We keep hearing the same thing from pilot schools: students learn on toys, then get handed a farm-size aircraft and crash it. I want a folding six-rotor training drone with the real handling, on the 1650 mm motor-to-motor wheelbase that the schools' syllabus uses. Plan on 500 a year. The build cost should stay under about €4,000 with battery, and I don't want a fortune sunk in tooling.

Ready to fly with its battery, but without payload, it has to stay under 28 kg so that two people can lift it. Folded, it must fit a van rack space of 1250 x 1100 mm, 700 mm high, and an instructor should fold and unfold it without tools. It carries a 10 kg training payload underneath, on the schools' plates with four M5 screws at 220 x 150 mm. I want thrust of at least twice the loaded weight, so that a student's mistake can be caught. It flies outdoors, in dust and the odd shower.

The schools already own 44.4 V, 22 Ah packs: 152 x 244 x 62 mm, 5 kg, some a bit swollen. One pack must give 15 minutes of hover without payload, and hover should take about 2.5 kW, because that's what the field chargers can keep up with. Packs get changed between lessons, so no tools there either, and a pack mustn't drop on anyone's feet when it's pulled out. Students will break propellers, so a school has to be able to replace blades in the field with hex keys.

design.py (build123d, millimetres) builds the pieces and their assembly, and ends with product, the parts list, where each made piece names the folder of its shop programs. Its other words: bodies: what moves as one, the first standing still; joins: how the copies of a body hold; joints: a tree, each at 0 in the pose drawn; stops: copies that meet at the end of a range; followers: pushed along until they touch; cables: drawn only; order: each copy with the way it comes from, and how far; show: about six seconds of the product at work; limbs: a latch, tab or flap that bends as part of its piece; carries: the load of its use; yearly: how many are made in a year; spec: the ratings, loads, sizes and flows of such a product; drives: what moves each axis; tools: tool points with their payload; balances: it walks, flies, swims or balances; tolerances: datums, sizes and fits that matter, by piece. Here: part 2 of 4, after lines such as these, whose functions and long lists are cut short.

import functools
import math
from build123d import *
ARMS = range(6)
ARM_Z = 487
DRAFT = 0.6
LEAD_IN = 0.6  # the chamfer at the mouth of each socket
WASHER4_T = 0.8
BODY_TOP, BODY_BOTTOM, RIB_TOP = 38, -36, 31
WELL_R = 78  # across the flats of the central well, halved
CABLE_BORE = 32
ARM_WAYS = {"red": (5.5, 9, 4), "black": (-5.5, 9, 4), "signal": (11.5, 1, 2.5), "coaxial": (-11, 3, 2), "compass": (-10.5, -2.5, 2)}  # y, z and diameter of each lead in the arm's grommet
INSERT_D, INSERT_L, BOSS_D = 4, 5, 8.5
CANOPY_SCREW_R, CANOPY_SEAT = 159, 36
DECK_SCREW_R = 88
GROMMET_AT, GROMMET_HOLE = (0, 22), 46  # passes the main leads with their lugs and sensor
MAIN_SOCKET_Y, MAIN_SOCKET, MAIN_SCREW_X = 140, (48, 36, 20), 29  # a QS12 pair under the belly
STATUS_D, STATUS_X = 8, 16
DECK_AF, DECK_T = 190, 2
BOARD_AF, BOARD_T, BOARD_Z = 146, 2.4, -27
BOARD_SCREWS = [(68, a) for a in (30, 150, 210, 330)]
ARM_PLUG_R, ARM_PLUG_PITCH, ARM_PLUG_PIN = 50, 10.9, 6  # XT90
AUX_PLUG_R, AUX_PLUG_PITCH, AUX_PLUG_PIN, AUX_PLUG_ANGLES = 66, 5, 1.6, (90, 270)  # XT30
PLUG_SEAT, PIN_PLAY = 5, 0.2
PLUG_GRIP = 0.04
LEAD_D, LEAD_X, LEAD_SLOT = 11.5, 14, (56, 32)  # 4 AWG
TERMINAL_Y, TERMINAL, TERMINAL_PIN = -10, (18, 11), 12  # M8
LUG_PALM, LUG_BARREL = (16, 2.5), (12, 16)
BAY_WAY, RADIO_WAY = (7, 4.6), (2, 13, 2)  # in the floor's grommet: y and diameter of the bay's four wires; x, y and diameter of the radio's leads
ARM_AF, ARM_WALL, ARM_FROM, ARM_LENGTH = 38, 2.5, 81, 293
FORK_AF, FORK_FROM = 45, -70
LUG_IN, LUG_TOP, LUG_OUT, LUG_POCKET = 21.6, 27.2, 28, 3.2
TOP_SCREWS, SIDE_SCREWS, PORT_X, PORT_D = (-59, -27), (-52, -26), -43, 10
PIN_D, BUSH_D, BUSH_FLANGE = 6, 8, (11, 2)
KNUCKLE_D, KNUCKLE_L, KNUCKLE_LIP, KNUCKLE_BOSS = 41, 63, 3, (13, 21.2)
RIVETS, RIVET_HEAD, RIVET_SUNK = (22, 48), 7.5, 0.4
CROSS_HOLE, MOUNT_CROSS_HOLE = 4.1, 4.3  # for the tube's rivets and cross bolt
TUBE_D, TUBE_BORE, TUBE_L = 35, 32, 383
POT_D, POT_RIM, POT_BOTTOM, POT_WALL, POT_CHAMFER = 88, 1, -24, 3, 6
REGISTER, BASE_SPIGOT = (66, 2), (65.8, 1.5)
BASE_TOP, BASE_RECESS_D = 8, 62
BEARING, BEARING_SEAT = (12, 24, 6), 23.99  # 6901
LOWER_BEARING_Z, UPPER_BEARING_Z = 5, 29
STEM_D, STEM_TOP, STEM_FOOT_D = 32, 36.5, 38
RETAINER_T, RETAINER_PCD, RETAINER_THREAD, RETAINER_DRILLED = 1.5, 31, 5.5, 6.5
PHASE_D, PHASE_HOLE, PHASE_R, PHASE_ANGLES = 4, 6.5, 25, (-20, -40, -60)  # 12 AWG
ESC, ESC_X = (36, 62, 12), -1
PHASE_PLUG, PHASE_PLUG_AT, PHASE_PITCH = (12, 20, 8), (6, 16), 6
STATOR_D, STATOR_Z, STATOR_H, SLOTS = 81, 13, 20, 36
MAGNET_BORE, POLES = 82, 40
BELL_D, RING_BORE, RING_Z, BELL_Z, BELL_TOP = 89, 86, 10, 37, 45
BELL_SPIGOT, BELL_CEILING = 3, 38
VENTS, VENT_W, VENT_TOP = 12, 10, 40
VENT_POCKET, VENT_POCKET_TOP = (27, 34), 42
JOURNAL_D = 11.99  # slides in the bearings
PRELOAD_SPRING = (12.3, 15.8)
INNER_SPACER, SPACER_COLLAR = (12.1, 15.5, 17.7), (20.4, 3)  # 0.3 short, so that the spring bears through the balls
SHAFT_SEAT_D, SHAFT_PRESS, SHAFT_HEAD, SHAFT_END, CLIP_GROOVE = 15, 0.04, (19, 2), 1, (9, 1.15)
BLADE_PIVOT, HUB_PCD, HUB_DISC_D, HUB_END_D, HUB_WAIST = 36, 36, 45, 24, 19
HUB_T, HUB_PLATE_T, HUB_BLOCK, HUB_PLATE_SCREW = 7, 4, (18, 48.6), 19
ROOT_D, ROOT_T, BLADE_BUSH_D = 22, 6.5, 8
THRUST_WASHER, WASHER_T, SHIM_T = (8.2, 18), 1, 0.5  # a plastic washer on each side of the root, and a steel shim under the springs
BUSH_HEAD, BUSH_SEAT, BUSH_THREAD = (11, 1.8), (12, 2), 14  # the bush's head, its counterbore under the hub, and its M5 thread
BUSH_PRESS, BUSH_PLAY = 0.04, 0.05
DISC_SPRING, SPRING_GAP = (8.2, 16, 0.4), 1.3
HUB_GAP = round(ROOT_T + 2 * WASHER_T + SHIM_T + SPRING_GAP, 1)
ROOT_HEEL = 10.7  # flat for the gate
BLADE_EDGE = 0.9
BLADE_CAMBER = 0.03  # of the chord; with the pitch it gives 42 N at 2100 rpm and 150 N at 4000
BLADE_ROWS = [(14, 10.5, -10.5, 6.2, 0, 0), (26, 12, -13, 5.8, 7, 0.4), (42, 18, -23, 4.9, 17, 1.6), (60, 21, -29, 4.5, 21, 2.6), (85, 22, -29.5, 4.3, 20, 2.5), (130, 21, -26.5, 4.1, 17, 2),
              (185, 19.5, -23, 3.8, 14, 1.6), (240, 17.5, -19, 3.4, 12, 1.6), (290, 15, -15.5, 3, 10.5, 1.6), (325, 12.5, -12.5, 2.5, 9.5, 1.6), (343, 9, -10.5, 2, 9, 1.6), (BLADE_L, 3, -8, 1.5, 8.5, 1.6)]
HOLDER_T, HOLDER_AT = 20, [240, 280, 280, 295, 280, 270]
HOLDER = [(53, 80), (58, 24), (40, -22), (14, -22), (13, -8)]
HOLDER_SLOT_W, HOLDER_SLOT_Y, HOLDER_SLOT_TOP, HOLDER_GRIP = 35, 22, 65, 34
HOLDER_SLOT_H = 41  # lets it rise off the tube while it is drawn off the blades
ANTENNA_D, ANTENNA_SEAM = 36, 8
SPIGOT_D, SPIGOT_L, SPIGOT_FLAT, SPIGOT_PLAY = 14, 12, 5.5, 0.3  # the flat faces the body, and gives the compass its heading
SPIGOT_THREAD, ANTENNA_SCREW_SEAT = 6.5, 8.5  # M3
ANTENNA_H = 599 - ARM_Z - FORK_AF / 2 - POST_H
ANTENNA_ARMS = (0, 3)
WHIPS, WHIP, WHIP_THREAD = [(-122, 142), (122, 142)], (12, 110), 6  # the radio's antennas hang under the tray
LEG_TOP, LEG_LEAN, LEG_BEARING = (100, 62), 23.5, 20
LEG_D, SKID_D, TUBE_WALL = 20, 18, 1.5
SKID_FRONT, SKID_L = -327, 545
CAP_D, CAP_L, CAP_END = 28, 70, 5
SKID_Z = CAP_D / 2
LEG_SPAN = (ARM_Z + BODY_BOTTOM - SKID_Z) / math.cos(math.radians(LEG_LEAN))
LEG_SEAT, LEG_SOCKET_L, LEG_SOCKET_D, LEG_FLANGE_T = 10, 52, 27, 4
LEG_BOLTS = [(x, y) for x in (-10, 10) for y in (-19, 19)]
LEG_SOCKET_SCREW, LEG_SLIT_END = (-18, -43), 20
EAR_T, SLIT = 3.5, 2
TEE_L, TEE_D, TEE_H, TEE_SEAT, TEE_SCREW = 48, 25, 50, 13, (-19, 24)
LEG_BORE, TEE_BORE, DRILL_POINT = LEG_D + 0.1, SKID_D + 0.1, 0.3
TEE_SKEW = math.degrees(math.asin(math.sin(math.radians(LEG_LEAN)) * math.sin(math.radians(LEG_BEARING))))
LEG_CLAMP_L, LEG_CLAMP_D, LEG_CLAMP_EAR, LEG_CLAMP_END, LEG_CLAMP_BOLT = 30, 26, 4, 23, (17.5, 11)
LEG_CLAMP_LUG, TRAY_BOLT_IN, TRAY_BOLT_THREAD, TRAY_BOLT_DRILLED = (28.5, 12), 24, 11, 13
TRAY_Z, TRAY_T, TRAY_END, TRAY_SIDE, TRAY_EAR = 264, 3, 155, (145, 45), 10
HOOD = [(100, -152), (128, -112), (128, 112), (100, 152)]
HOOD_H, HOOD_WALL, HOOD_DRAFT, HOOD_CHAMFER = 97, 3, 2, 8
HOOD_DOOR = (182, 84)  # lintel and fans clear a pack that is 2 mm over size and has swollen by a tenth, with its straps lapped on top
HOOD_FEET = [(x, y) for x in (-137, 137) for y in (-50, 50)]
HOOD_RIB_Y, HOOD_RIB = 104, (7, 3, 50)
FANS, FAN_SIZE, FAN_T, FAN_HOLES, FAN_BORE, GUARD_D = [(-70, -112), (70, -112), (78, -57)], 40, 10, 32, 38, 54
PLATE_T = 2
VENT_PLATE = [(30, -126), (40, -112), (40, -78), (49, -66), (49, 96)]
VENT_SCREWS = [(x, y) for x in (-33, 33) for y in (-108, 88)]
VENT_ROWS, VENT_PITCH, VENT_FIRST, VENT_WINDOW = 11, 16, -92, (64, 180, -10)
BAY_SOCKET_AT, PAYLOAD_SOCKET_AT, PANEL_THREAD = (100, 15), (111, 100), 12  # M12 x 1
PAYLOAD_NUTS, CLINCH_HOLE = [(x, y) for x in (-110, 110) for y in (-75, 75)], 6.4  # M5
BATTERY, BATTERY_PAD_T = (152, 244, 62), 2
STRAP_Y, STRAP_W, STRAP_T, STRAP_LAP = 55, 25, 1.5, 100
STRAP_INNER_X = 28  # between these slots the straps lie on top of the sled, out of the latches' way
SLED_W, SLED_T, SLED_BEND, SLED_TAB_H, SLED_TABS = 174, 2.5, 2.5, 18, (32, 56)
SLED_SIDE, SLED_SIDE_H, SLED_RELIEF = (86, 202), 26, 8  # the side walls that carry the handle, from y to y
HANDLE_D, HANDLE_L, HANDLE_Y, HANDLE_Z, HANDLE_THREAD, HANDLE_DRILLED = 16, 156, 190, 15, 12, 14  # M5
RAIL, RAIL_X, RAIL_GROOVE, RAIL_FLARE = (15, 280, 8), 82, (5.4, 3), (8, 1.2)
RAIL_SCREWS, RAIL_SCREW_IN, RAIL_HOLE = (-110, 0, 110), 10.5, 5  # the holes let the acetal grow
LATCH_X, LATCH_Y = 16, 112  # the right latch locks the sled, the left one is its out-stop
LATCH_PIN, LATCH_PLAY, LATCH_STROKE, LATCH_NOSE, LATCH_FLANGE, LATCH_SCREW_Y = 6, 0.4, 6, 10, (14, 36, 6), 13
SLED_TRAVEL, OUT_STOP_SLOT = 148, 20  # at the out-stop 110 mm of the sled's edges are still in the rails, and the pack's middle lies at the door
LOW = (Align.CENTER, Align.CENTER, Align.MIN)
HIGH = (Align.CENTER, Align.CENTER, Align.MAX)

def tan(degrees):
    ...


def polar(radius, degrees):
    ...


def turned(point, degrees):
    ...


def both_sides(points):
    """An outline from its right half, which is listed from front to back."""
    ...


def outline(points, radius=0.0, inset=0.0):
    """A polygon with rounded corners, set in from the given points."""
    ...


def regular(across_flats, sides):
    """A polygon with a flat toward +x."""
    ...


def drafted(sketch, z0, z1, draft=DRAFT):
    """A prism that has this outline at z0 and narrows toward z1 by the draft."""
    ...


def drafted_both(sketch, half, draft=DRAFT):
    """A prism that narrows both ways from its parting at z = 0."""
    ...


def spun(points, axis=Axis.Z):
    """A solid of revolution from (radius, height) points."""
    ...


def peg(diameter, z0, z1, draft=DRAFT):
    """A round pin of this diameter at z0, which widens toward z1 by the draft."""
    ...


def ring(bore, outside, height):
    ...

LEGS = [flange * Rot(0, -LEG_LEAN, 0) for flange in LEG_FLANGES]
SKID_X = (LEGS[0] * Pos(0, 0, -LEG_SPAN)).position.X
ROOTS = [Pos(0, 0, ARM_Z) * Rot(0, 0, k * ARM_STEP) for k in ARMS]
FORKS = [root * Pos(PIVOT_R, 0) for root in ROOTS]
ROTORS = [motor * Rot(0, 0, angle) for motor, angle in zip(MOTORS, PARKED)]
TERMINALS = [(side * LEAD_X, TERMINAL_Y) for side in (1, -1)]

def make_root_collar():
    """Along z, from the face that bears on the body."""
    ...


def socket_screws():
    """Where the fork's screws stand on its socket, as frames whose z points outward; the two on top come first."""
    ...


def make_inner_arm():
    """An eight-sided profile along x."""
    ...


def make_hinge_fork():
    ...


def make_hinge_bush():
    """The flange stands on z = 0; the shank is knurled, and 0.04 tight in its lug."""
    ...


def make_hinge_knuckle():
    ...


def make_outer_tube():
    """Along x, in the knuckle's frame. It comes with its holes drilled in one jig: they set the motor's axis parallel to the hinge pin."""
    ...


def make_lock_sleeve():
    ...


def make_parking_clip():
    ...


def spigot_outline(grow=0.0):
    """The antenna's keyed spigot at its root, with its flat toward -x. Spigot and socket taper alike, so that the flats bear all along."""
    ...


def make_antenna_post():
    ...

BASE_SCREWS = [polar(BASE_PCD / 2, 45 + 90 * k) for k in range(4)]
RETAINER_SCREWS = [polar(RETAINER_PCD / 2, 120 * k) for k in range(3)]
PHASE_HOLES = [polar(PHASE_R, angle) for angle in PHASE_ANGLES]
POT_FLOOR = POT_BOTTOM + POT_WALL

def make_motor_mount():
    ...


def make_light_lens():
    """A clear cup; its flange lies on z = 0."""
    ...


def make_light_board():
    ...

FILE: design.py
def make_motor_base():
    seat, stem, lip = BEARING_SEAT / 2, STEM_D / 2, UPPER_BEARING_Z + BEARING[2]
    spigot, low = BASE_SPIGOT[0] / 2, POT_RIM - BASE_SPIGOT[1]
    with BuildPart() as base:
        add(spun([(seat + 0.4, LOWER_BEARING_Z), (BASE_RECESS_D / 2, LOWER_BEARING_Z), (BASE_RECESS_D / 2, low), (spigot - 0.4, low), (spigot, low + 0.4), (spigot, POT_RIM),
                  (POT_D / 2, POT_RIM), (POT_D / 2, BASE_TOP - 0.5), (POT_D / 2 - 0.5, BASE_TOP),
                  (STEM_FOOT_D / 2, BASE_TOP), (STEM_FOOT_D / 2, STATOR_Z), (stem, STATOR_Z), (stem, STEM_TOP - 0.5), (stem - 0.5, STEM_TOP), (seat - 1.5, STEM_TOP), (seat - 1.5, lip), (seat, lip), (seat, LOWER_BEARING_Z + 0.4)]))
        with Locations([(x, y, BASE_TOP) for x, y in BASE_SCREWS]):
            Hole(4 / 2, BASE_TOP)  # M4
        with Locations([(x, y, BASE_TOP) for x, y in PHASE_HOLES]):
            Hole(PHASE_HOLE / 2, BASE_TOP)
        with Locations([(x, y, LOWER_BEARING_Z) for x, y in RETAINER_SCREWS]):
            Cylinder(3 / 2, RETAINER_THREAD, align=LOW, mode=Mode.SUBTRACT)  # M3
            add(spun([(0, 0), (2.5 / 2, 0), (2.5 / 2, RETAINER_DRILLED), (0, RETAINER_DRILLED + 2.5 * DRILL_POINT)]), mode=Mode.SUBTRACT)
    return base.part


def make_bearing_retainer():
    """Backs up the pressed outer rings, which the thrust drives up against the stem's lip."""
    with BuildPart() as retainer:
        with BuildSketch():
            Circle(STEM_FOOT_D / 2)
            Circle(BEARING[1] / 2 - 1.5, mode=Mode.SUBTRACT)
            with Locations(RETAINER_SCREWS):
                Circle(3.4 / 2, mode=Mode.SUBTRACT)
        extrude(amount=RETAINER_T)
    return retainer.part


def make_bearing_spacer():
    return ring(BEARING[1] - 3, BEARING[1] - 0.2, UPPER_BEARING_Z - LOWER_BEARING_Z - BEARING[2])


def inner_spacer_profile():
    """(radius, height) up its outside. The collar centres it in the outer spacer until the shaft comes."""
    outside, length, collar = INNER_SPACER[1] / 2, INNER_SPACER[2], SPACER_COLLAR[0] / 2
    low, high = (length - SPACER_COLLAR[1]) / 2, (length + SPACER_COLLAR[1]) / 2
    return [(outside, 0), (outside, low), (collar, low), (collar, high), (outside, high), (outside, length)]


def make_inner_spacer():
    """Backs the upper inner ring, so that a knock on the bell or a tight shaft does not dent its races."""
    bore, length = INNER_SPACER[0] / 2, INNER_SPACER[2]
    with BuildPart() as spacer:
        add(spun([*inner_spacer_profile(), (bore + 0.4, length), (bore, length - 0.4), (bore, 0.4), (bore + 0.4, 0)]))
    return spacer.part


HUB_SCREWS = [polar(HUB_PCD / 2, 45 + 90 * k) for k in range(4)]


def make_motor_bell():
    """The lands between its channels are the vanes of a fan, which draws air in under the rotor ring and up through the stator."""
    radius, spigot, bore = BELL_D / 2, RING_BORE / 2 - 0.03, SHAFT_SEAT_D / 2
    with BuildPart() as bell:
        add(spun([(bore, BELL_CEILING), (spigot - 2, BELL_CEILING), (spigot - 2, BELL_Z - BELL_SPIGOT), (spigot - 0.4, BELL_Z - BELL_SPIGOT), (spigot, BELL_Z - BELL_SPIGOT + 0.4), (spigot, BELL_Z),
                  (radius, BELL_Z), (radius, BELL_TOP - 1.5), (radius - 1.5, BELL_TOP), (bore + 0.4, BELL_TOP), (bore, BELL_TOP - 0.4)]))
        with Locations([(x, y, BELL_TOP) for x, y in HUB_SCREWS]):
            Hole(3 / 2, 8)  # M3
        for (inner, outer), top in (((VENT_POCKET[0], radius + VENT_W), VENT_TOP), (VENT_POCKET, VENT_POCKET_TOP)):
            with BuildSketch(Plane.XY.offset(top)):
                with PolarLocations((inner + outer) / 2, VENTS):
                    SlotCenterToCenter(outer - inner, VENT_W)
            extrude(amount=BELL_Z - BELL_SPIGOT - top, mode=Mode.SUBTRACT)
    return bell.part


def make_rotor_ring():
    return ring(RING_BORE, BELL_D, BELL_Z - RING_Z)


def shaft_profile(stock=0.0):
    """(radius, height) up the shaft. Its seat is pressed into the bell; stock is left for grinding."""
    journal, seat, shoulder, groove = JOURNAL_D / 2 + stock, (SHAFT_SEAT_D + SHAFT_PRESS) / 2 + stock, BELL_CEILING, LOWER_BEARING_Z - CLIP_GROOVE[1]
    head, top = SHAFT_HEAD[0] / 2, BELL_TOP + SHAFT_HEAD[1]
    return [(journal - 0.6, SHAFT_END), (journal, SHAFT_END + 0.6), (journal, groove), (CLIP_GROOVE[0] / 2, groove), (CLIP_GROOVE[0] / 2, LOWER_BEARING_Z), (journal, LOWER_BEARING_Z),
            (journal, shoulder), (seat - 0.3, shoulder), (seat, shoulder + 0.5), (seat, BELL_TOP), (head, BELL_TOP), (head, top - 0.4), (head - 0.4, top)]


def make_motor_shaft():
    with BuildPart() as shaft:
        add(spun([(0, SHAFT_END), *shaft_profile(), (0, BELL_TOP + SHAFT_HEAD[1])]))
    return shaft.part


# Propeller

PIVOTS, PLATE_SCREWS = [(0, BLADE_PIVOT), (0, -BLADE_PIVOT)], [(0, HUB_PLATE_SCREW), (0, -HUB_PLATE_SCREW)]


def hub_plan(disc):
    with BuildSketch() as plan:
        Rectangle(HUB_WAIST, 2 * BLADE_PIVOT)
        with Locations(PIVOTS):
            Circle(HUB_END_D / 2)
        if disc:
            Circle(HUB_DISC_D / 2)
        fillet([v for v in plan.vertices() if abs(abs(v.X) - HUB_WAIST / 2) < 0.01], 5.5 if not disc else 4.2)
    return plan.sketch


def hub_block():
    with BuildSketch() as block:
        RectangleRounded(*HUB_BLOCK, 1)
        with Locations(PIVOTS):
            Circle(ROOT_D / 2 + 0.6, mode=Mode.SUBTRACT)
    return block.sketch


def make_propeller_hub():
    """Stands on z = 0; the block in its middle spaces the plate and stops the blades."""
    with BuildPart() as hub:
        extrude(hub_plan(disc=True), HUB_T)
        extrude(Pos(0, 0, HUB_T) * hub_block(), HUB_GAP)
        Cylinder(SHAFT_HEAD[0] / 2 + 0.07, SHAFT_HEAD[1] + 0.5, align=LOW, mode=Mode.SUBTRACT)
        with Locations(HUB_SCREWS):
            Hole(3.4 / 2)
        with Locations(PLATE_SCREWS):
            Hole(5 / 2)  # M5
        with Locations(PIVOTS):
            Hole(BLADE_BUSH_D / 2)
            Cylinder(BUSH_SEAT[0] / 2, BUSH_SEAT[1], align=LOW, mode=Mode.SUBTRACT)
    return hub.part


def make_hub_plate():
    with BuildPart() as plate:
        extrude(hub_plan(disc=False), HUB_PLATE_T)
        with Locations(PLATE_SCREWS):
            Hole(5.5 / 2)
        with Locations(PIVOTS):
            Hole(BLADE_BUSH_D / 2 + BUSH_PLAY)
    return plate.part


def bush_profile():
    """(radius, height) up the blade's bush, from the hub's underside: head, knurled seat, and a plain shank that ends in the plate."""
    head, seat, shank = BUSH_HEAD[0] / 2, (BLADE_BUSH_D + BUSH_PRESS) / 2, (BLADE_BUSH_D - BUSH_PLAY) / 2
    shoulder, top = BUSH_SEAT[1], HUB_T + HUB_GAP + HUB_PLATE_T
    return [(head, shoulder - BUSH_HEAD[1]), (head, shoulder), (seat, shoulder), (seat, HUB_T - 0.5), (shank, HUB_T), (shank, top - 0.4), (shank - 0.4, top)]


def make_blade_bush():
    """Takes the blade's pull in double shear, between hub and plate; its screw only holds the plate down."""
    points = bush_profile()
    with BuildPart() as bush:
        add(spun([(0, points[0][1]), *points, (0, points[-1][1])]))
        with Locations((0, 0, points[-1][1])):
            Hole(4.2 / 2)
            Hole(5 / 2, BUSH_THREAD)  # M5
    return bush.part


def camber_line(u, x, lead, trail, pitch, rise):
    """The point of a section's mean line at the share u of its chord, counted from the leading edge."""
    y, camber = lead + (trail - lead) * u, BLADE_CAMBER * (lead - trail) if x > BLADE_ROWS[1][0] else 0
    return Vector(x, y, rise + y * tan(pitch) + 4 * camber * u * (1 - u))


def blade_section(x, lead, trail, thickness, pitch, rise):
    """A cambered aerofoil with a land at each edge, sheared to its pitch."""
    crown = [(0, 0), (0.04, 0.42), (0.14, 0.8), (0.34, 1), (0.6, 0.84), (0.82, 0.45), (1, 0)]
    belly = max(0.12, 0.5 - pitch / 45 - x / 300) if x > BLADE_ROWS[0][0] else 0.5

    def skin(way, share):
        return [camber_line(u, x, lead, trail, pitch, rise) + Vector(0, 0, way * (BLADE_EDGE / 2 + share * (thickness - BLADE_EDGE) * h)) for u, h in crown]

    upper, lower = skin(1, 1 - belly), skin(-1, belly)
    steps = [math.sqrt(u) for u, _ in crown]
    return Wire([Edge.make_spline(upper, parameters=steps), Edge.make_line(upper[-1], lower[-1]), Edge.make_spline(lower, parameters=steps), Edge.make_line(lower[0], upper[0])])


@functools.cache
def make_blade_ccw():
    """Along x from its pivot, with the leading edge toward +y."""
    with BuildPart() as blade:
        add(Solid.make_loft([blade_section(*row) for row in BLADE_ROWS]))
        with BuildSketch(mode=Mode.PRIVATE) as root:
            Circle(ROOT_D / 2)
            Rectangle(BLADE_ROWS[0][0] + 1, ROOT_D, align=(Align.MIN, Align.CENTER))
            split(bisect_by=Plane.YZ.offset(-ROOT_HEEL), keep=Keep.TOP)
        add(drafted_both(root.sketch, ROOT_T / 2, 1))
        Hole(BLADE_BUSH_D / 2 + 0.1)
    return blade.part


def make_blade_cw():
    with BuildPart() as blade:
        add(mirror(make_blade_ccw(), Plane.XZ, mode=Mode.PRIVATE))
    return blade.part


def make_blade_holder():
    """Flat on z = 0: the tube lies at the origin, the blades above it along y."""
    with BuildPart() as holder:
        with BuildSketch() as plan:
            add(outline(both_sides(HOLDER), 6))
            Circle(HOLDER_GRIP / 2, mode=Mode.SUBTRACT)
            with Locations([(side * HOLDER_SLOT_Y, HOLDER_SLOT_TOP - HOLDER_SLOT_H / 2) for side in (-1, 1)]):
                RectangleRounded(HOLDER_SLOT_W, HOLDER_SLOT_H, 5, mode=Mode.SUBTRACT)
        extrude(plan.sketch, HOLDER_T)
    return holder.part


# Landing gear

def under_flange(depth=0.0):
    """The plane of the leg socket's flange, in the leg's frame."""
    return Plane(Rot(0, LEG_LEAN, 0) * Pos(0, 0, -depth))


def leg_seat(mouth, seat):
    """The drilled seat of a leg, with its countersink and the drill's point."""
    bore, inward = LEG_BORE / 2, math.copysign(1, seat - mouth)
    return spun([(0, mouth), (bore + LEAD_IN, mouth), (bore, mouth + inward * LEAD_IN), (bore, seat), (0, seat + inward * LEG_BORE * DRILL_POINT)])


def slit_outline():
    half = SLIT / 2 + 0.25
    return outline([(-40, -half), (0, -half), (0, half), (-40, half)])


def leg_socket_moulding():
    """Along z, which runs up the leg; the flange lies aslant through the origin."""
    ear_x, half = LEG_SOCKET_SCREW[0], EAR_T + SLIT / 2 + (12 - LEG_SOCKET_SCREW[1]) * tan(DRAFT)
    with BuildPart(mode=Mode.PRIVATE) as flange:
        add(drafted(outline([(-26.5, -25.5), (17.5, -25.5), (17.5, 25.5), (-26.5, 25.5)], 6), 16, -16, 1))
        split(bisect_by=under_flange(LEG_FLANGE_T), keep=Keep.TOP)
    with BuildPart() as socket:
        add(peg(LEG_SOCKET_D - 1, -LEG_SOCKET_L, 12))
        add(drafted(outline([(ear_x - 6, -half), (-8, -half), (-8, half), (ear_x - 6, half)], 1.5), 12, -LEG_SOCKET_L))
        add(flange.part)
        split(bisect_by=under_flange(), keep=Keep.BOTTOM)
        add(peg(LEG_D - 1, -LEG_SEAT, -LEG_SOCKET_L), mode=Mode.SUBTRACT)
        add(peg(LEG_D - 3, -LEG_SEAT, 12, 1), mode=Mode.SUBTRACT)
        add(drafted(slit_outline(), -LEG_SOCKET_L, -LEG_SLIT_END), mode=Mode.SUBTRACT)
        add(drafted(outline([(ear_x - 3.4, -2.3), (-13.4, -2.3), (-13.4, 2.3), (ear_x - 3.4, 2.3)], 1), 12, 3 - LEG_SLIT_END), mode=Mode.SUBTRACT)
    return socket.part


def make_leg_socket():
    with BuildPart() as socket:
        add(leg_socket_moulding())
        add(leg_seat(-LEG_SOCKET_L, -LEG_SEAT), mode=Mode.SUBTRACT)
        with Locations([Rot(0, LEG_LEAN, 0) * Pos(x, y) for x, y in LEG_BOLTS]):
            Hole(4.5 / 2, LEG_FLANGE_T + 1)
        with Locations(Plane.XZ * Pos(*LEG_SOCKET_SCREW)):
            Hole(4.5 / 2, 8)
    return socket.part


TEE_LEAN = Rot(TEE_SKEW, 0, 0)
TEE_MOUTHS = [Rot(turn, 0, 0) * Pos(0, 0, TEE_L / 2) for turn in (90, -90)]


def tee_core():
    """The room for the leg, with the clamp's slit."""
    with BuildPart() as core:
        add([peg(LEG_D - 1, TEE_SEAT, TEE_H + 1), peg(LEG_D - 3, 0, TEE_SEAT)])
        add(Rot(0, 0, 90) * drafted(slit_outline(), TEE_H + 1, 0))
    return TEE_LEAN * core.part


def tee_blank():
    """The skid runs along y through the origin; the leg rises from it, leaning toward -y. One screw draws both seats shut."""
    with BuildPart() as tee:
        Cylinder(TEE_D / 2, TEE_L, rotation=(90, 0, 0))
        add(TEE_LEAN * spun([(0, 0), (TEE_D / 2 - 0.5, 0), (LEG_SOCKET_D / 2, TEE_SEAT), (LEG_SOCKET_D / 2, TEE_H), (0, TEE_H)]))
        ears = outline([(-5, 6), (-21, 11), (TEE_SCREW[0] - 6, TEE_SCREW[1] + 5), (-11, TEE_H - 4), (-5, TEE_H - 4)], 2)
        add(TEE_LEAN * (Plane.YZ * drafted_both(ears, EAR_T + SLIT / 2, 1)))
        add(tee_core(), mode=Mode.SUBTRACT)
        with Locations(TEE_LEAN * Pos(0, *TEE_SCREW) * Rot(0, 90, 0)):
            Hole(4.5 / 2, 8)
    return tee.part


def make_skid_tee():
    with BuildPart() as tee:
        add(tee_blank())
        add(TEE_LEAN * leg_seat(TEE_H, TEE_SEAT), mode=Mode.SUBTRACT)
        with Locations(TEE_MOUTHS):
            CounterSinkHole(TEE_BORE / 2, TEE_BORE / 2 + LEAD_IN, TEE_L, 90)
    return tee.part


def make_skid_cap():
    """Open at z = 0; its bore is 3% under the skid."""
    with BuildPart() as cap:
        add(spun([(SKID_D / 2 + 0.6, 0), (CAP_D / 2, 0), (CAP_D / 2, CAP_L), (0, CAP_L), (0, CAP_L - CAP_END), (SKID_D / 2 - 0.25, CAP_L - CAP_END), (SKID_D / 2 - 0.25, 1.5)]))
        fillet([edge for edge in cap.edges().filter_by(GeomType.CIRCLE) if edge.radius > CAP_D / 2 - 0.1], 3)
    return cap.part


def leg_clamp_section(bore=LEG_BORE):
    with BuildSketch() as section:
        Circle(LEG_CLAMP_D / 2)
        Rectangle(LEG_CLAMP_END, 2 * LEG_CLAMP_EAR + SLIT, align=(Align.MIN, Align.CENTER))
        Rectangle(*LEG_CLAMP_LUG, align=(Align.MAX, Align.CENTER))
        Circle(bore / 2, mode=Mode.SUBTRACT)
    return section.sketch


# The tray's bolt enters the clamp's level foot; z points down
TRAY_BOLT_SEAT = Rot(0, LEG_LEAN, 0) * Pos(-TRAY_BOLT_IN, 0) * Rot(180, 0, 0)


def make_leg_clamp():
    """Along z, which runs up the leg. Its foot is cut level and lies on the tray, whose four bolts set the clamps' height and bearing."""
    with BuildPart() as clamp:
        extrude(leg_clamp_section(), LEG_CLAMP_L, both=True)
        split(bisect_by=under_flange(), keep=Keep.TOP)
        with Locations((0, 0, LEG_CLAMP_L)):
            CounterSinkHole(LEG_BORE / 2, LEG_BORE / 2 + LEAD_IN, 2, 90)
        Box(LEG_CLAMP_END, SLIT, 2 * LEG_CLAMP_L, align=(Align.MIN, Align.CENTER, Align.CENTER), mode=Mode.SUBTRACT)
        with Locations(Plane.XZ * Pos(*LEG_CLAMP_BOLT)):
            Hole(5.5 / 2)
        with Locations(TRAY_BOLT_SEAT):
            Hole(5 / 2, TRAY_BOLT_THREAD)  # M5
            add(spun([(0, 0), (4.2 / 2, 0), (4.2 / 2, -TRAY_BOLT_DRILLED), (0, -TRAY_BOLT_DRILLED - 4.2 * DRILL_POINT)]), mode=Mode.SUBTRACT)
    return clamp.part


# Battery bay

HOOD_Z = TRAY_Z + TRAY_T
LEG_CLAMPS = [leg * Pos(0, 0, (HOOD_Z - leg.position.Z) / math.cos(math.radians(LEG_LEAN))) for leg in LEGS]
TRAY_BOLTS = [tuple((clamp * TRAY_BOLT_SEAT).position)[:2] for clamp in LEG_CLAMPS]
RAIL_BOLTS = [(side * (RAIL_X + RAIL_SCREW_IN), y) for side in (1, -1) for y in RAIL_SCREWS]
LATCHES = [(side * LATCH_X, LATCH_Y) for side in (1, -1)]
LATCH_SCREWS = [(x, y + side * LATCH_SCREW_Y) for x, y in LATCHES for side in (-1, 1)]
SLED_Z = (RAIL[2] - RAIL_GROOVE[1]) / 2
SLED_END = BATTERY[1] / 2 + 0.5 + BATTERY_PAD_T - SLED_BEND  # where the bends of its stops begin
SLED_WING = SLED_END - 4  # where the edges that run in the rails end
SLED_FLOOR = HANDLE_L / 2 - SLED_BEND  # where the bends of its side walls begin


def tray_flat():
    """Flat, so that its ears tie the four legs together in its own plane."""
    ear = [tuple(Vector(TRAY_BOLTS[0]) + Vector(turned((TRAY_EAR, side * TRAY_EAR), LEG_BEARING)))[:2] for side in (-1, 1)]
    rear = [TRAY_SIDE, *ear, (HOOD[2][0] + 5, HOOD[2][1])]
    right = [(HOOD[0][0] + 1, -TRAY_END), *((x, -y) for x, y in reversed(rear)), *rear, (rear[-1][0], TRAY_END)]
    with BuildSketch() as flat:
        add(outline(both_sides(right), 6))
        with Locations([(x, y) for x in (-113, -45, 45, 113) for y in (-28, 28)] + [(x, y) for x in (-45, 45) for y in (-95, 95)]):
            SlotOverall(40, 10, rotation=90, mode=Mode.SUBTRACT)
        for places, diameter in ((HOOD_FEET, 4.5), (TRAY_BOLTS, 5.5), (WHIPS, WHIP_THREAD + 0.3), ([PAYLOAD_SOCKET_AT], PANEL_THREAD + 0.3), (LATCHES, LATCH_NOSE + 0.3)):
            with Locations(places):
                Circle(diameter / 2, mode=Mode.SUBTRACT)
    return flat.sketch


def make_bay_tray():
    with BuildPart() as tray:
        extrude(tray_flat(), TRAY_T)
        with Locations(PAYLOAD_NUTS):
            Hole(CLINCH_HOLE / 2)
        with Locations([Pos(x, y) * Rot(180, 0, 0) for x, y in RAIL_BOLTS] + [Pos(x, y, TRAY_T) for x, y in LATCH_SCREWS]):
            CounterSinkHole(4.5 / 2, 9 / 2, TRAY_T, 90)
    return tray.part


def rail_groove():
    """Seen from the sled: x runs along the rail. It flares toward the door, and its blind end is the sled's stop."""
    half, end = RAIL_GROOVE[1] / 2, RAIL[1] / 2
    with BuildSketch() as groove:
        with Locations(((end - SLED_WING) / 2, 0)):
            SlotCenterToCenter(end + SLED_WING, RAIL_GROOVE[1])
        add(outline([(end - RAIL_FLARE[0], -half), (end, -half - RAIL_FLARE[1]), (end, half + RAIL_FLARE[1]), (end - RAIL_FLARE[0], half)]))
    return groove.sketch


def make_battery_rail():
    """Along y, with its grooved face at x = 0; turned over, it serves on the other side."""
    with BuildPart() as rail:
        Box(*RAIL, align=(Align.MIN, Align.CENTER, Align.CENTER))
        extrude(Plane.YZ * rail_groove(), RAIL_GROOVE[0], dir=(1, 0, 0), mode=Mode.SUBTRACT)
        with Locations([(RAIL_SCREW_IN, y) for y in RAIL_SCREWS]):
            Hole(RAIL_HOLE / 2)
    return rail.part


# The stops that are bent up before and behind the battery: (from x, to x, the sign of y)
SLED_STOPS = [(-BATTERY[0] / 2, BATTERY[0] / 2, -1), (*SLED_TABS, 1), (-SLED_TABS[1], -SLED_TABS[0], 1)]


def sled_flat():
    """The flat part of the sled, up to the bends of its stops and side walls."""
    wing_end, hole = SLED_SIDE[0] - SLED_RELIEF, LATCH_PIN + 2 * LATCH_PLAY
    with BuildSketch() as flat:
        with Locations((0, (wing_end - SLED_WING) / 2)):
            RectangleRounded(SLED_W, wing_end + SLED_WING, 4)
        Rectangle(2 * SLED_FLOOR, SLED_SIDE[1], align=(Align.CENTER, Align.MIN))
        with Locations((0, SLED_END)):
            Rectangle(2 * (SLED_TABS[1] + SLED_RELIEF), SLED_SIDE[1], align=(Align.CENTER, Align.MIN), mode=Mode.SUBTRACT)
        # reliefs beside the bends of the rear stops, and between wings and side walls
        reliefs = [(SLED_TABS[0] - SLED_RELIEF / 2, SLED_END), (SLED_TABS[1] + SLED_RELIEF / 2, SLED_END), (SLED_FLOOR, wing_end + SLED_RELIEF / 2)]
        with Locations([(side * x, y) for side in (-1, 1) for x, y in reliefs]):
            Circle(SLED_RELIEF / 2, mode=Mode.SUBTRACT)
        for x0, x1, side in SLED_STOPS:
            add(outline([(x0, 0), (x1, 0), (x1, side * SLED_END), (x0, side * SLED_END)]))
        with Locations(LATCHES[0]):
            Circle(hole / 2, mode=Mode.SUBTRACT)
        with Locations((LATCHES[1][0], LATCH_Y - SLED_TRAVEL + LATCH_PLAY + OUT_STOP_SLOT / 2)):
            SlotCenterToCenter(OUT_STOP_SLOT, hole, rotation=90, mode=Mode.SUBTRACT)
        for span in (BATTERY[0] + STRAP_T, 2 * STRAP_INNER_X):
            with GridLocations(span, 2 * STRAP_Y, 2, 2):
                SlotOverall(STRAP_W + 7, 5, rotation=90, mode=Mode.SUBTRACT)
    return flat.sketch


def sled_side():
    """A side wall above its bend: x runs along the sled, y up the wall."""
    foot = SLED_BEND + SLED_T
    with BuildSketch() as side:
        with Locations((SLED_SIDE[0], 0)):
            Rectangle(SLED_SIDE[1] - SLED_SIDE[0], SLED_SIDE_H - foot, align=Align.MIN)
        fillet(side.vertices().group_by(Axis.Y)[-1], 8)
        with Locations((HANDLE_Y, HANDLE_Z - foot)):
            Circle(5.5 / 2, mode=Mode.SUBTRACT)
    return side.sketch


def sled_bend(height=0):
    """The section of a bend toward +y, and of the tab that rises from it to this height."""
    outer = SLED_BEND + SLED_T
    with BuildSketch(Plane.YZ) as bend:
        with Locations((0, outer)):
            Circle(outer)
            Circle(SLED_BEND, mode=Mode.SUBTRACT)
        Rectangle(outer, outer, align=Align.MIN, mode=Mode.INTERSECT)
        if height:
            with Locations((SLED_BEND, outer)):
                Rectangle(SLED_T, height - outer, align=Align.MIN)
    return bend.sketch


def make_battery_sled():
    """The battery is strapped to it on the bench. It is pushed in over the latches' bevels until the right pin springs into its hole; drawn out, it stops where the left pin meets the end of its slot."""
    with BuildPart() as sled:
        extrude(sled_flat(), SLED_T)
        for x0, x1, side in SLED_STOPS:
            extrude(Pos((x0 + x1) / 2, side * SLED_END) * Rot(0, 0, 90 - 90 * side) * sled_bend(SLED_TAB_H), (x1 - x0) / 2, both=True)
        for side in (1, -1):
            extrude(Pos(side * SLED_FLOOR, sum(SLED_SIDE) / 2) * Rot(0, 0, -90 * side) * sled_bend(), (SLED_SIDE[1] - SLED_SIDE[0]) / 2, both=True)
            extrude(Pos(side * HANDLE_L / 2, 0, SLED_BEND + SLED_T) * (Plane.YZ * sled_side()), SLED_T, dir=(side, 0, 0))
    return sled.part


# The handle's end faces; z points outward
HANDLE_ENDS = [Rot(0, turn, 0) * Pos(0, 0, HANDLE_L / 2) for turn in (90, -90)]


def make_sled_handle():
    """A bar along x, screwed between the sled's side walls."""
    with BuildPart() as handle:
        Cylinder(HANDLE_D / 2, HANDLE_L, rotation=(0, 90, 0))
        with Locations(HANDLE_ENDS):
            Hole(5 / 2, HANDLE_THREAD)  # M5
            add(spun([(0, 0), (4.2 / 2, 0), (4.2 / 2, -HANDLE_DRILLED), (0, -HANDLE_DRILLED - 4.2 * DRILL_POINT)]), mode=Mode.SUBTRACT)
    return handle.part


def hood_skin(inset):
    lean, top = tan(HOOD_DRAFT), HOOD_H - inset
    shoulder = HOOD_H - HOOD_CHAMFER - inset * 0.4
    levels = [(-inset, inset * (1 - lean)), (shoulder, inset + shoulder * lean), (top, inset * 0.4 + HOOD_H * lean + HOOD_CHAMFER)]
    return loft([Pos(0, 0, z) * outline(both_sides(HOOD), 10 - inset, step) for z, step in levels], ruled=True, mode=Mode.PRIVATE)


def hood_door():
    width, height = HOOD_DOOR
    with BuildSketch(Plane.XZ.offset(-HOOD[-1][1] - 2)) as door:
        add(outline(both_sides([(width / 2 + 2, -4), (width / 2, height)]), 3))
    return extrude(door.sketch, 18, mode=Mode.PRIVATE)


def fan_screws():
    return [(x + side * FAN_HOLES / 2, y + side * FAN_HOLES / 2) for x, y in FANS for side in (-1, 1)]


def hood_room():
    with BuildPart() as room:
        add(hood_skin(HOOD_WALL))
        with Locations(VENT_SCREWS):
            add(peg(BOSS_D, HOOD_H - 8.5, HOOD_H, 1), mode=Mode.SUBTRACT)
    return room.part

@functools.cache
def make_bay_hood():
    with BuildPart() as hood:
        add(hood_skin(0))
        with BuildSketch():
            with Locations([(x - math.copysign(6, x), y) for x, y in HOOD_FEET]):
                SlotCenterToCenter(12, 13)
        extrude(amount=HOOD_WALL, taper=3)
        with BuildSketch():
            with GridLocations(2 * HOOD[1][0], 2 * HOOD_RIB_Y, 2, 2):
                Rectangle(2 * HOOD_RIB[0], HOOD_RIB[1])
        extrude(amount=HOOD_RIB[2], taper=DRAFT)
        add([hood_room(), hood_door()], mode=Mode.SUBTRACT)
        with BuildSketch(mode=Mode.PRIVATE) as windows:
            with Locations(FANS):
                Circle(FAN_BORE / 2)
            with Locations((0, VENT_WINDOW[2])):
                RectangleRounded(*VENT_WINDOW[:2], 6)
            with Locations(BAY_SOCKET_AT):
                Circle(PANEL_THREAD / 2 + 0.3)
        add(drafted(windows.sketch, HOOD_H, HOOD_H - HOOD_WALL, 3), mode=Mode.SUBTRACT)
        with Locations([(x, y, HOOD_H) for x, y in fan_screws()]):
            Hole(3.4 / 2, HOOD_WALL + 1)
        with Locations([(x, y, HOOD_H) for x, y in VENT_SCREWS]):
            Hole(INSERT_D / 2, INSERT_L + 1.5)
        with Locations(HOOD_FEET):
            Hole(5 / 2, HOOD_WALL + 1)
    return hood.part


def make_slotted_plate():
    with BuildPart() as plate:
        with BuildSketch():
            add(outline(both_sides(VENT_PLATE), 5))
            for side in (-1, 1):
                with Locations([(side * 19, VENT_FIRST + k * VENT_PITCH) for k in range(VENT_ROWS)]):
                    SlotOverall(34, 6, rotation=side * 40, mode=Mode.SUBTRACT)
            with Locations(VENT_SCREWS):
                Circle(3.4 / 2, mode=Mode.SUBTRACT)
        extrude(amount=PLATE_T)
    return plate.part


def make_fan_guard():
    with BuildPart() as guard:
        with BuildSketch():
            Circle(GUARD_D / 2)
            for x in (-15, -7.5, 0, 7.5, 15):
                with Locations((x, 0)):
                    SlotOverall(round(2 * math.sqrt((FAN_BORE / 2 + 0.5) ** 2 - x ** 2)) - abs(x) / 7.5, 5, rotation=90, mode=Mode.SUBTRACT)
            with Locations([(side * FAN_HOLES / 2,) * 2 for side in (-1, 1)]):
                Circle(3.4 / 2, mode=Mode.SUBTRACT)
        extrude(amount=PLATE_T)
    return guard.part


# Bought parts

def make_cap_screw(d, length):
    head, key = {3: (5.5, 2.5), 4: (7, 3), 5: (8.5, 4), 8: (13, 6)}[d]
    with BuildPart() as screw:
        add(spun([(0, -length), (d * 0.38, -length), (d / 2, d * 0.12 - length), (d / 2, 0), (head / 2, 0), (head / 2, d * 0.9), (head * 0.45, d), (0, d)]))
        extrude(Pos(0, 0, d) * regular(key, 6), -d * 0.55, mode=Mode.SUBTRACT)
    return screw.part


def make_button_screw(d, length):
    head, high, key = d * 1.9, d * 0.55, {3: 2, 4: 2.5, 5: 3}[d]
    with BuildPart() as screw:
        add(spun([(0, -length), (d * 0.38, -length), (d / 2, d * 0.12 - length), (d / 2, 0), (head / 2, 0), (head / 2, high * 0.15), (head * 0.45, high * 0.4), (head * 0.22, high), (0, high)]))
        extrude(Pos(0, 0, high) * regular(key, 6), -high * 0.6, mode=Mode.SUBTRACT)
    return screw.part


def make_flanged_screw(d, length):
    with BuildPart() as screw:
        add(make_button_screw(d, length))
        Cylinder(d * 1.18, d * 0.2, align=LOW)
    return screw.part


def make_sunk_screw(d, length):
    head = d * 1.12
    with BuildPart() as screw:
        add(spun([(0, -length), (d * 0.38, -length), (d / 2, d * 0.12 - length), (d / 2, d / 2 - head), (head, 0), (0, 0)]))
        extrude(regular(d * 0.625, 6), -d * 0.45, mode=Mode.SUBTRACT)
    return screw.part


def make_blind_rivet():
    """As set, with its head's face on z = 0 and its tail bulged inside the tube."""
    shank, head, grip = CROSS_HOLE / 2, RIVET_HEAD / 2, (KNUCKLE_D - TUBE_BORE) / 2 - RIVET_SUNK + 0.25
    with BuildPart() as rivet:
        add(spun([(1, 0), (head, 0), (shank, shank - head), (shank, -grip), (shank + 0.8, -grip), (shank + 0.8, -grip - 1.5), (shank, -grip - 3), (1, -grip - 3)]))
    return rivet.part


def make_thin_nut(d):
    flats, height = {6: (10, 3), 12: (18, 6)}[d]
    with BuildPart() as nut:
        extrude(regular(flats, 6), height)
        Hole(d / 2)
    return nut.part


def make_clinch_nut():
    with BuildPart() as nut:
        Cylinder(8.7 / 2, 2, align=LOW)
        Cylinder(CLINCH_HOLE / 2, 0.9, align=HIGH)
        Hole(5 / 2)
    return nut.part


def make_lock_nut(d):
    flats, hexagon, height = {4: (7, 3.2, 5), 5: (8, 4.7, 6.2)}[d]
    with BuildPart() as nut:
        extrude(regular(flats, 6), hexagon)
        add(spun([(0, hexagon), (flats * 0.47, hexagon), (flats * 0.4, height), (0, height)]))
        Hole(d / 2)
    return nut.part


PIN_L = 2 * (LUG_OUT + BUSH_FLANGE[1])


def make_hinge_pin():
    with BuildPart() as pin:
        add(spun([(0, -PIN_L - 9.5), (2.5, -PIN_L - 9.5), (2.5, -PIN_L), (PIN_D / 2 - 0.01, -PIN_L), (PIN_D / 2 - 0.01, 0), (5, 0), (5, 4), (4.5, 4.5), (0, 4.5)]))
        extrude(Pos(0, 0, 4.5) * regular(3, 6), -2.5, mode=Mode.SUBTRACT)
    return pin.part


def make_insert():
    with BuildPart() as insert:
        Cylinder(INSERT_D / 2, INSERT_L, align=HIGH)
        Hole(3 / 2)
    return insert.part


def make_shaft_clip():
    with BuildPart() as clip:
        add(ring(CLIP_GROOVE[0], 18.5, 1.1))
        with Locations((5, 0, 0)):
            Box(10, 7.6, 4, mode=Mode.SUBTRACT)
    return clip.part


def make_blade_spring():
    """One disc of a pair that meets at its bores."""
    return make_cone_washer(*DISC_SPRING, -0.1, SPRING_GAP / 2)


def make_preload_spring():
    """Presses the upper inner ring down from the bell, and so the lower one against the clip."""
    return ring(*PRELOAD_SPRING, BELL_CEILING - UPPER_BEARING_Z - BEARING[2])


def make_stator():
    """36 wound teeth on a spoked carrier; the leads leave where one of its holes is left out."""
    radius = STATOR_D / 2
    with BuildPart() as stator:
        with BuildSketch():
            Circle(radius)
            with PolarLocations(radius, SLOTS):
                Rectangle(4, 1.6, mode=Mode.SUBTRACT)
            Circle(STEM_D / 2 + 0.03, mode=Mode.SUBTRACT)
            with PolarLocations(23.5, 7, angular_range=315):
                Circle(5, mode=Mode.SUBTRACT)
        extrude(amount=STATOR_H)
        with BuildSketch(Plane.XY.offset(-3.5)):
            with PolarLocations(radius - 6.5, SLOTS, 180 / SLOTS):
                Rectangle(9, 4.6)
        extrude(amount=STATOR_H + 7)
    return stator.part


def make_magnets():
    with BuildPart() as magnets:
        with BuildSketch():
            Circle(RING_BORE / 2 - 0.03)
            Circle(MAGNET_BORE / 2, mode=Mode.SUBTRACT)
            with PolarLocations(MAGNET_BORE / 2, POLES):
                Rectangle(2.6, 1, mode=Mode.SUBTRACT)
        extrude(amount=STATOR_H)
    return magnets.part


def make_case(length, width, height, ports=0):
    """A closed electronic unit on z = 0, with a row of sockets at each end."""
    with BuildPart() as case:
        with BuildSketch():
            RectangleRounded(length, width, min(5, width / 5))
        extrude(amount=height)
        chamfer(case.faces().sort_by(Axis.Z)[-1].edges(), 1)
        if ports:
            with Locations((0, 0, height / 2)):
                with GridLocations(length, 7.5, 2, ports):
                    Box(5, 6, 4, mode=Mode.SUBTRACT)
    return case.part


def phase_pins(diameter, length):
    """The three bullets of a motor's plug, along x from the face where it seats."""
    with BuildPart() as pins:
        with BuildSketch(Plane.YZ):
            with GridLocations(PHASE_PITCH, 0, 3, 1):
                Circle(diameter / 2)
        extrude(amount=length)
    return pins.part


PHASE_SEAT = Pos(*PHASE_PLUG_AT, POT_FLOOR + ESC[2] + PHASE_PLUG[2] / 2)


def make_speed_controller():
    """In the motor's frame, with the socket for the motor's plug on its back."""
    with BuildPart() as controller:
        add(Pos(ESC_X, 0, POT_FLOOR) * make_case(*ESC))
        with Locations(PHASE_SEAT):
            Box(8, *PHASE_PLUG[1:], align=(Align.MIN, Align.CENTER, Align.CENTER))
            add(phase_pins(4, 7), mode=Mode.SUBTRACT)
    return controller.part


def make_phase_plug():
    with BuildPart() as plug:
        Box(PHASE_PLUG[0], PHASE_PLUG[1], PHASE_PLUG[2] - 1, align=(Align.MAX, Align.CENTER, Align.CENTER))
        add(phase_pins(4 + PLUG_GRIP, 6))
    return plug.part


def plug_face(pitch, shrink=0.0):
    """The keyed outline of an XT plug, with its poles along y."""
    half, wide = pitch * 0.56 - shrink, pitch * 1.08 - shrink
    return outline(both_sides([(half / 2, -wide), (half, half / 2 - wide), (half, wide)]))


def make_socket(pitch, pin):
    with BuildPart() as socket:
        extrude(plug_face(pitch), PLUG_SEAT)
        extrude(plug_face(pitch, 0.8), PLUG_SEAT + pitch)
        with Locations((0, -pitch / 2), (0, pitch / 2)):
            Cylinder(pin / 2, BOARD_T + 1, align=HIGH)
    return socket.part


def make_plug(pitch):
    with BuildPart() as plug:
        extrude(plug_face(pitch), 2 * pitch)
        extrude(plug_face(pitch, 0.8 + PLUG_GRIP / 2), pitch, mode=Mode.SUBTRACT)
    return plug.part


MAIN_PLUG_L, MAIN_PLUG_NOSE, MAIN_EAR_T = 28, 14, 8


def main_plug_face(shrink):
    with BuildSketch(Plane.ZX.offset(MAIN_SOCKET[1] / 2)) as face:
        with Locations((-MAIN_SOCKET[2] / 2, 0)):
            RectangleRounded(MAIN_SOCKET[2] - 2 * shrink, MAIN_SOCKET[0] - 2 * shrink, 6 - shrink)
    return face.sketch


def make_battery_socket():
    """Hangs under z = 0, with its mouth toward +y."""
    with BuildPart() as socket:
        extrude(main_plug_face(0), -MAIN_SOCKET[1])
        with BuildSketch():
            SlotCenterToCenter(2 * MAIN_SCREW_X, 12)
        extrude(amount=-MAIN_EAR_T)
        extrude(main_plug_face(2), -MAIN_PLUG_NOSE, mode=Mode.SUBTRACT)
        with GridLocations(2 * MAIN_SCREW_X, 0, 2, 1):
            Hole(4 / 2)  # M4
    return socket.part


def make_battery_plug():
    with BuildPart() as plug:
        extrude(main_plug_face(0.5), MAIN_PLUG_L)
        extrude(main_plug_face(2 - PLUG_GRIP / 2), -MAIN_PLUG_NOSE)
    return plug.part


def make_terminal():
    with BuildPart() as terminal:
        Cylinder(TERMINAL[0] / 2, TERMINAL[1], align=LOW)
        Cylinder(TERMINAL_PIN / 2, BOARD_T + 1, align=HIGH)
        Hole(8 / 2)  # M8
    return terminal.part


LUG_REACH = GROMMET_AT[1] - TERMINAL_Y


def make_cable_lug():
    """Its palm lies on z = 0; the barrel points down."""
    with BuildPart() as lug:
        with BuildSketch():
            with Locations((0, LUG_REACH / 2)):
                SlotCenterToCenter(LUG_REACH, LUG_PALM[0], rotation=90)
            Circle(8.4 / 2, mode=Mode.SUBTRACT)
        extrude(amount=LUG_PALM[1])
        with Locations((0, LUG_REACH)):
            Cylinder(LUG_BARREL[0] / 2, LUG_BARREL[1], align=HIGH)
    return lug.part


def make_cone_washer(bore, outside, thickness, low, high):
    """As fitted: its rim lies at the height low, the top of its bore at high."""
    with BuildPart() as washer:
        add(spun([(bore / 2, high), (outside / 2, low + thickness), (outside / 2, low), (bore / 2, high - thickness)]))
    return washer.part


PANEL_NOSE, PANEL_STUB = 12, 12


def make_panel_socket():
    """Its flange lies on z = 0; the stub under it takes the nut, the nose over it the plug."""
    with BuildPart() as socket:
        Cylinder(PANEL_THREAD / 2, PANEL_STUB, align=HIGH)
        Cylinder(PANEL_THREAD / 2, PANEL_NOSE, align=LOW)
        extrude(regular(16, 6), 3)
    return socket.part


BAY_PLUG_H, BAY_PLUG_L = 22, 28


def make_socket_cap(top=PANEL_NOSE + 3):
    """In its socket's frame."""
    with BuildPart() as cap:
        add(spun([(PANEL_THREAD / 2, 4), (7.5, 4), (7.5, top), (0, top), (0, PANEL_NOSE), (PANEL_THREAD / 2, PANEL_NOSE)]))
    return cap.part


def make_bay_plug():
    """An angled plug; the lead leaves toward -x."""
    with BuildPart() as plug:
        add(make_socket_cap(BAY_PLUG_H + 6))
        with Locations(Pos(0, 0, BAY_PLUG_H) * Rot(0, -90, 0)):
            Cylinder(5, BAY_PLUG_L, align=LOW)
    return plug.part


LATCH_BARREL = (13, 22)


def make_latch_case():
    """Hangs under z = 0, with its nose in the tray. Its spring, and the key that keeps the pin's bevel toward the door, are inside."""
    with BuildPart() as case:
        with BuildSketch():
            SlotOverall(LATCH_FLANGE[1], LATCH_FLANGE[0], rotation=90)
        extrude(amount=-LATCH_FLANGE[2])
        Cylinder(LATCH_BARREL[0] / 2, LATCH_BARREL[1], align=HIGH)
        Cylinder(LATCH_NOSE / 2, TRAY_T, align=LOW)
        Hole(LATCH_PIN / 2 + 0.05)
        with GridLocations(0, 2 * LATCH_SCREW_Y, 1, 2):
            Hole(4 / 2)  # M4
    return case.part


def make_latch_pin():
    """In its case's frame, sprung out until its tip is flush with the sled's top. The bevel faces +y; the knob hangs below."""
    pin, tip, knob = LATCH_PIN / 2, TRAY_T + SLED_Z + SLED_T, -LATCH_BARREL[1]
    with BuildPart() as bolt:
        add(spun([(0, tip), (pin, tip), (pin, knob), (6, knob), (6, knob - 6), (9, knob - 10), (9, knob - 15), (0, knob - 16)]))
        with Locations(Pos(0, 1 - pin, tip) * Rot(-32, 0, 0)):
            Box(2 * LATCH_PIN, 4 * LATCH_PIN, LATCH_PIN, align=LOW, mode=Mode.SUBTRACT)
    return bolt.part


def make_fan():
    with BuildPart() as fan:
        with BuildSketch():
            RectangleRounded(FAN_SIZE, FAN_SIZE, 3)
            Circle(FAN_BORE / 2, mode=Mode.SUBTRACT)
            Circle(10)
            with PolarLocations(14, 7):
                Rectangle(11, 5, rotation=20)
            with GridLocations(FAN_HOLES, FAN_HOLES, 2, 2):
                Circle(3 / 2, mode=Mode.SUBTRACT)
        extrude(amount=-FAN_T)
    return fan.part


def make_strap():
    """A loop across the battery, woven through the sled's four slots and lapped on top; z = 0 is the sled's underside."""
    side, top, slot = BATTERY[0] / 2, BATTERY[2] + BATTERY_PAD_T + SLED_T, STRAP_INNER_X + STRAP_T / 2
    inside = both_sides([(slot, SLED_T + STRAP_T), (slot, 0), (side, 0), (side, top)])
    with BuildPart() as strap:
        with BuildSketch(Plane.XZ) as loop:
            add(outline(inside, 0, -STRAP_T))
            fillet(loop.vertices().filter_by(lambda corner: abs(corner.X) > side), STRAP_T)
            add(outline(inside), mode=Mode.SUBTRACT)
            with Locations((0, top + STRAP_T)):
                Rectangle(STRAP_LAP, STRAP_T, align=(Align.CENTER, Align.MIN))
        extrude(amount=STRAP_W / 2, both=True)
    return strap.part


def radome(diameter, height):
    with BuildPart() as dome:
        add(spun([(0, 0), (diameter * 0.36, 0), (diameter * 0.47, diameter / 9), (diameter / 2, height), (0, height)]))
        fillet(dome.edges().filter_by(GeomType.CIRCLE).sort_by(Axis.Z)[-1], 3)
    return dome.part


def make_radio_antenna():
    with BuildPart() as antenna:
        add(radome(*WHIP))
        Cylinder(WHIP_THREAD / 2, 9, align=HIGH)
    return antenna.part


def make_satellite_antenna():
    """Its spigot is pushed into the post without turning; its two leads leave the spigot's end."""
    with BuildPart() as antenna:
        add(drafted(spigot_outline(), 0, -SPIGOT_L))
        chamfer(antenna.faces().sort_by(Axis.Z)[0].edges(), 0.5)
        add(radome(ANTENNA_D, ANTENNA_H))
        add(Pos(0, 0, ANTENNA_SEAM) * ring(ANTENNA_D - 3, ANTENNA_D, 0.6), mode=Mode.SUBTRACT)
        with Locations(Pos(-SPIGOT_FLAT, 0, -SPIGOT_L / 2) * Rot(0, -90, 0)):
            Hole(3 / 2, SPIGOT_THREAD)  # M3
    return antenna.part


def make_port_plug():
    with BuildPart() as plug:
        add(spun([(0, -7), (PORT_D / 2 - 0.5, -7), (PORT_D / 2 + 0.15, -6), (PORT_D / 2 + 0.15, 0), (8, 0), (8, 1.5), (7, 2.5), (0, 2.5)]))
    return plug.part


def make_grommet(hole, wall, lip, ways):
    """Its flange lies under z = 0, the wall above. It grips a lead in each of its ways: (x, y, diameter)."""
    seat = hole / 2 + 0.1
    with BuildPart() as grommet:
        add(spun([(0, -1.5), (seat + lip, -1.5), (seat + lip, 0), (seat, 0), (seat, wall), (seat + lip, wall), (seat, wall + 1.2), (0, wall + 1.2)]))
        for x, y, diameter in ways:
            with Locations((x, y)):
                Hole(diameter / 2)
    return grommet.part


FLOOR_WAYS = [(0, *BAY_WAY), *((side * LEAD_X, 0, LEAD_D) for side in (-1, 1)), *((side * RADIO_WAY[0], *RADIO_WAY[1:]) for side in (-1, 1))]


def make_arm_grommet():
    """Closes the way from an arm into the well and grips its leads; along x, in the arm's frame."""
    seat, wall = CABLE_BORE / 2 + 0.2, WELL_R - 0.6
    with BuildPart() as grommet:
        add(spun([(0, wall - 1.5), (seat + 2, wall - 1.5), (seat + 2, wall), (seat, wall), (seat, ARM_FROM - 1), (seat - 0.5, ARM_FROM - 0.5), (0, ARM_FROM - 0.5)], Axis.X))
        for y, z, diameter in ARM_WAYS.values():
            with Locations(Plane.YZ.offset(WELL_R) * Pos(y, z)):
                Hole(diameter / 2)
    return grommet.part


def make_status_light():
    with BuildPart() as light:
        add(spun([(0, -9), (STATUS_D / 2 - 0.04, -9), (STATUS_D / 2 - 0.04, 0), (6, 0), (6, 1), (4, 3), (0, 3.5)]))
    return light.part


def make_rubber_pad(length, width, corner):
    with BuildPart() as pad:
        with BuildSketch():
            RectangleRounded(length, width, corner)
        extrude(amount=BATTERY_PAD_T)
    return pad.part


# Where the copies stand

CENTRE = Pos(0, 0, ARM_Z)
ALONG, FLIP = Rot(0, 90, 0), Rot(180, 0, 0)  # a piece's z along the arm; upside down
BOARD_TOP, DECK_TOP = BOARD_Z + BOARD_T, RIB_TOP + DECK_T
ROOF, SLED = Pos(0, 0, HOOD_Z + HOOD_H), Pos(0, 0, HOOD_Z + SLED_Z)
HANDLE = SLED * Pos(0, HANDLE_Y, HANDLE_Z)
LATCH_PRESSED = (0, SLED_T)  # the out-stop's pin rides on the sled's underside
PLAIN_ARMS = [k for k in ARMS if k not in ANTENNA_ARMS]
CANOPY_SEATS = [root * Pos(CANOPY_SCREW_R, 0, CANOPY_SEAT) for root in ROOTS]
DECK_SEATS = [root * Pos(DECK_SCREW_R, 0, RIB_TOP) for root in ROOTS]
BOARD_SEATS = [CENTRE * Pos(*polar(*at), BOARD_Z) for at in BOARD_SCREWS]
VENT_SEATS = [ROOF * Pos(x, y) for x, y in VENT_SCREWS]
ARM_SOCKETS = [root * Pos(ARM_PLUG_R, 0, BOARD_TOP) for root in ROOTS]
AUX_SOCKETS = [CENTRE * Rot(0, 0, a) * Pos(AUX_PLUG_R, 0, BOARD_TOP) for a in AUX_PLUG_ANGLES]
LUGS = [CENTRE * Pos(x, y, BOARD_TOP + TERMINAL[1]) for x, y in TERMINALS]
MAIN_PLUG = CENTRE * Pos(0, MAIN_SOCKET_Y, BODY_BOTTOM)
PANEL_SOCKETS = [ROOF * Pos(*BAY_SOCKET_AT), Pos(*PAYLOAD_SOCKET_AT, TRAY_Z) * FLIP]
PORTS = [fork * Pos(PORT_X, 0, FORK_AF / 2) for fork in FORKS]
SIDE_SEATS = [fork * place for fork in FORKS for place in socket_screws()[2:]]
TEES = [Pos((leg * Pos(0, 0, -LEG_SPAN)).position) * Rot(0, 0, 0 if leg.position.Y > 0 else 180) * Rot(0, -math.copysign(1, leg.position.X * leg.position.Y) * math.degrees(math.atan(tan(LEG_LEAN) * math.cos(math.radians(LEG_BEARING)))), 0) for leg in LEGS]
TEE_BOLTS = [tee * TEE_LEAN * Pos(0, *TEE_SCREW) * ALONG for tee in TEES]
SOCKET_BOLTS = [leg * Pos(LEG_SOCKET_SCREW[0], 0, LEG_SOCKET_SCREW[1]) * Rot(90, 0, 0) for leg in LEGS]
CLAMP_BOLTS = [clamp * Pos(LEG_CLAMP_BOLT[0], 0, LEG_CLAMP_BOLT[1]) * Rot(90, 0, 0) for clamp in LEG_CLAMPS]
SKIDS = [Pos(x, SKID_FRONT, SKID_Z) * Rot(-90, 0, 0) for x in (SKID_X, -SKID_X)]
HOLDERS = [rotor * Pos(-at - HOLDER_T / 2, 0) * Location(Plane.YZ) for rotor, at in zip(ROTORS, HOLDER_AT)]
HUB_TOP = BELL_TOP + HUB_T + HUB_GAP
EARS = EAR_T + SLIT / 2
LEG_L = round(LEG_SPAN - LEG_SEAT - TEE_SEAT, 1)
# The units on the deck
FLIGHT_CONTROLLER, POWER_MODULE, RADIO, SATELLITE_RECEIVER, PAD_T = (54, 40, 15), (54, 34, 14), (50, 30, 12), (54, 40, 14), 3
POWER_MODULE_Y, RADIO_Y, SATELLITE_RECEIVER_X = 41, -40, -61

if __name__ == "__main__":
    collar, inner_arm, fork_piece, bush, pin, knuckle, sleeve, clip = make_root_collar(), make_inner_arm(), make_hinge_fork(), make_hinge_bush(), make_hinge_pin(), make_hinge_knuckle(), make_lock_sleeve(), make_parking_clip()
    mount, lens, light_board, base, spacer, stator, magnets = make_motor_mount(), make_light_lens(), make_light_board(), make_motor_base(), make_bearing_spacer(), make_stator(), make_magnets()
    bell, rotor_ring, shaft, shaft_clip, hub, hub_plate, blade_bush = make_motor_bell(), make_rotor_ring(), make_motor_shaft(), make_shaft_clip(), make_propeller_hub(), make_hub_plate(), make_blade_bush()
    blade_ccw, blade_cw, holder, post, port_plug, esc = make_blade_ccw(), make_blade_cw(), make_blade_holder(), make_antenna_post(), make_port_plug(), make_speed_controller()
    leg_socket, tee_piece, skid_cap, leg_clamp, guard, fan, strap = make_leg_socket(), make_skid_tee(), make_skid_cap(), make_leg_clamp(), make_fan_guard(), make_fan(), make_strap()
    outer_tube, leg_tube, skid = make_outer_tube(), ring(LEG_D - 2 * TUBE_WALL, LEG_D, LEG_L), ring(SKID_D - 2 * TUBE_WALL, SKID_D, SKID_L)
    inner_race, outer_race, phase_grommet = ring(BEARING[0], 15.8, BEARING[2]), ring(15.9, BEARING[1], BEARING[2]), make_grommet(PHASE_HOLE, BASE_TOP - LOWER_BEARING_Z, 0.7, [(0, 0, PHASE_D)])
    antenna, insert, nut4, nut5 = make_satellite_antenna(), make_insert(), make_lock_nut(4), make_lock_nut(5)
    washer3, washer4, washer5, blade_washer, blade_spring = ring(3.2, 7, 0.5), ring(4.3, 9, WASHER4_T), ring(5.3, 10, 1), ring(*THRUST_WASHER, WASHER_T), make_blade_spring()
    retainer, arm_grommet, phase_plug, preload_spring, inner_spacer = make_bearing_retainer(), make_arm_grommet(), make_phase_plug(), make_preload_spring(), make_inner_spacer()
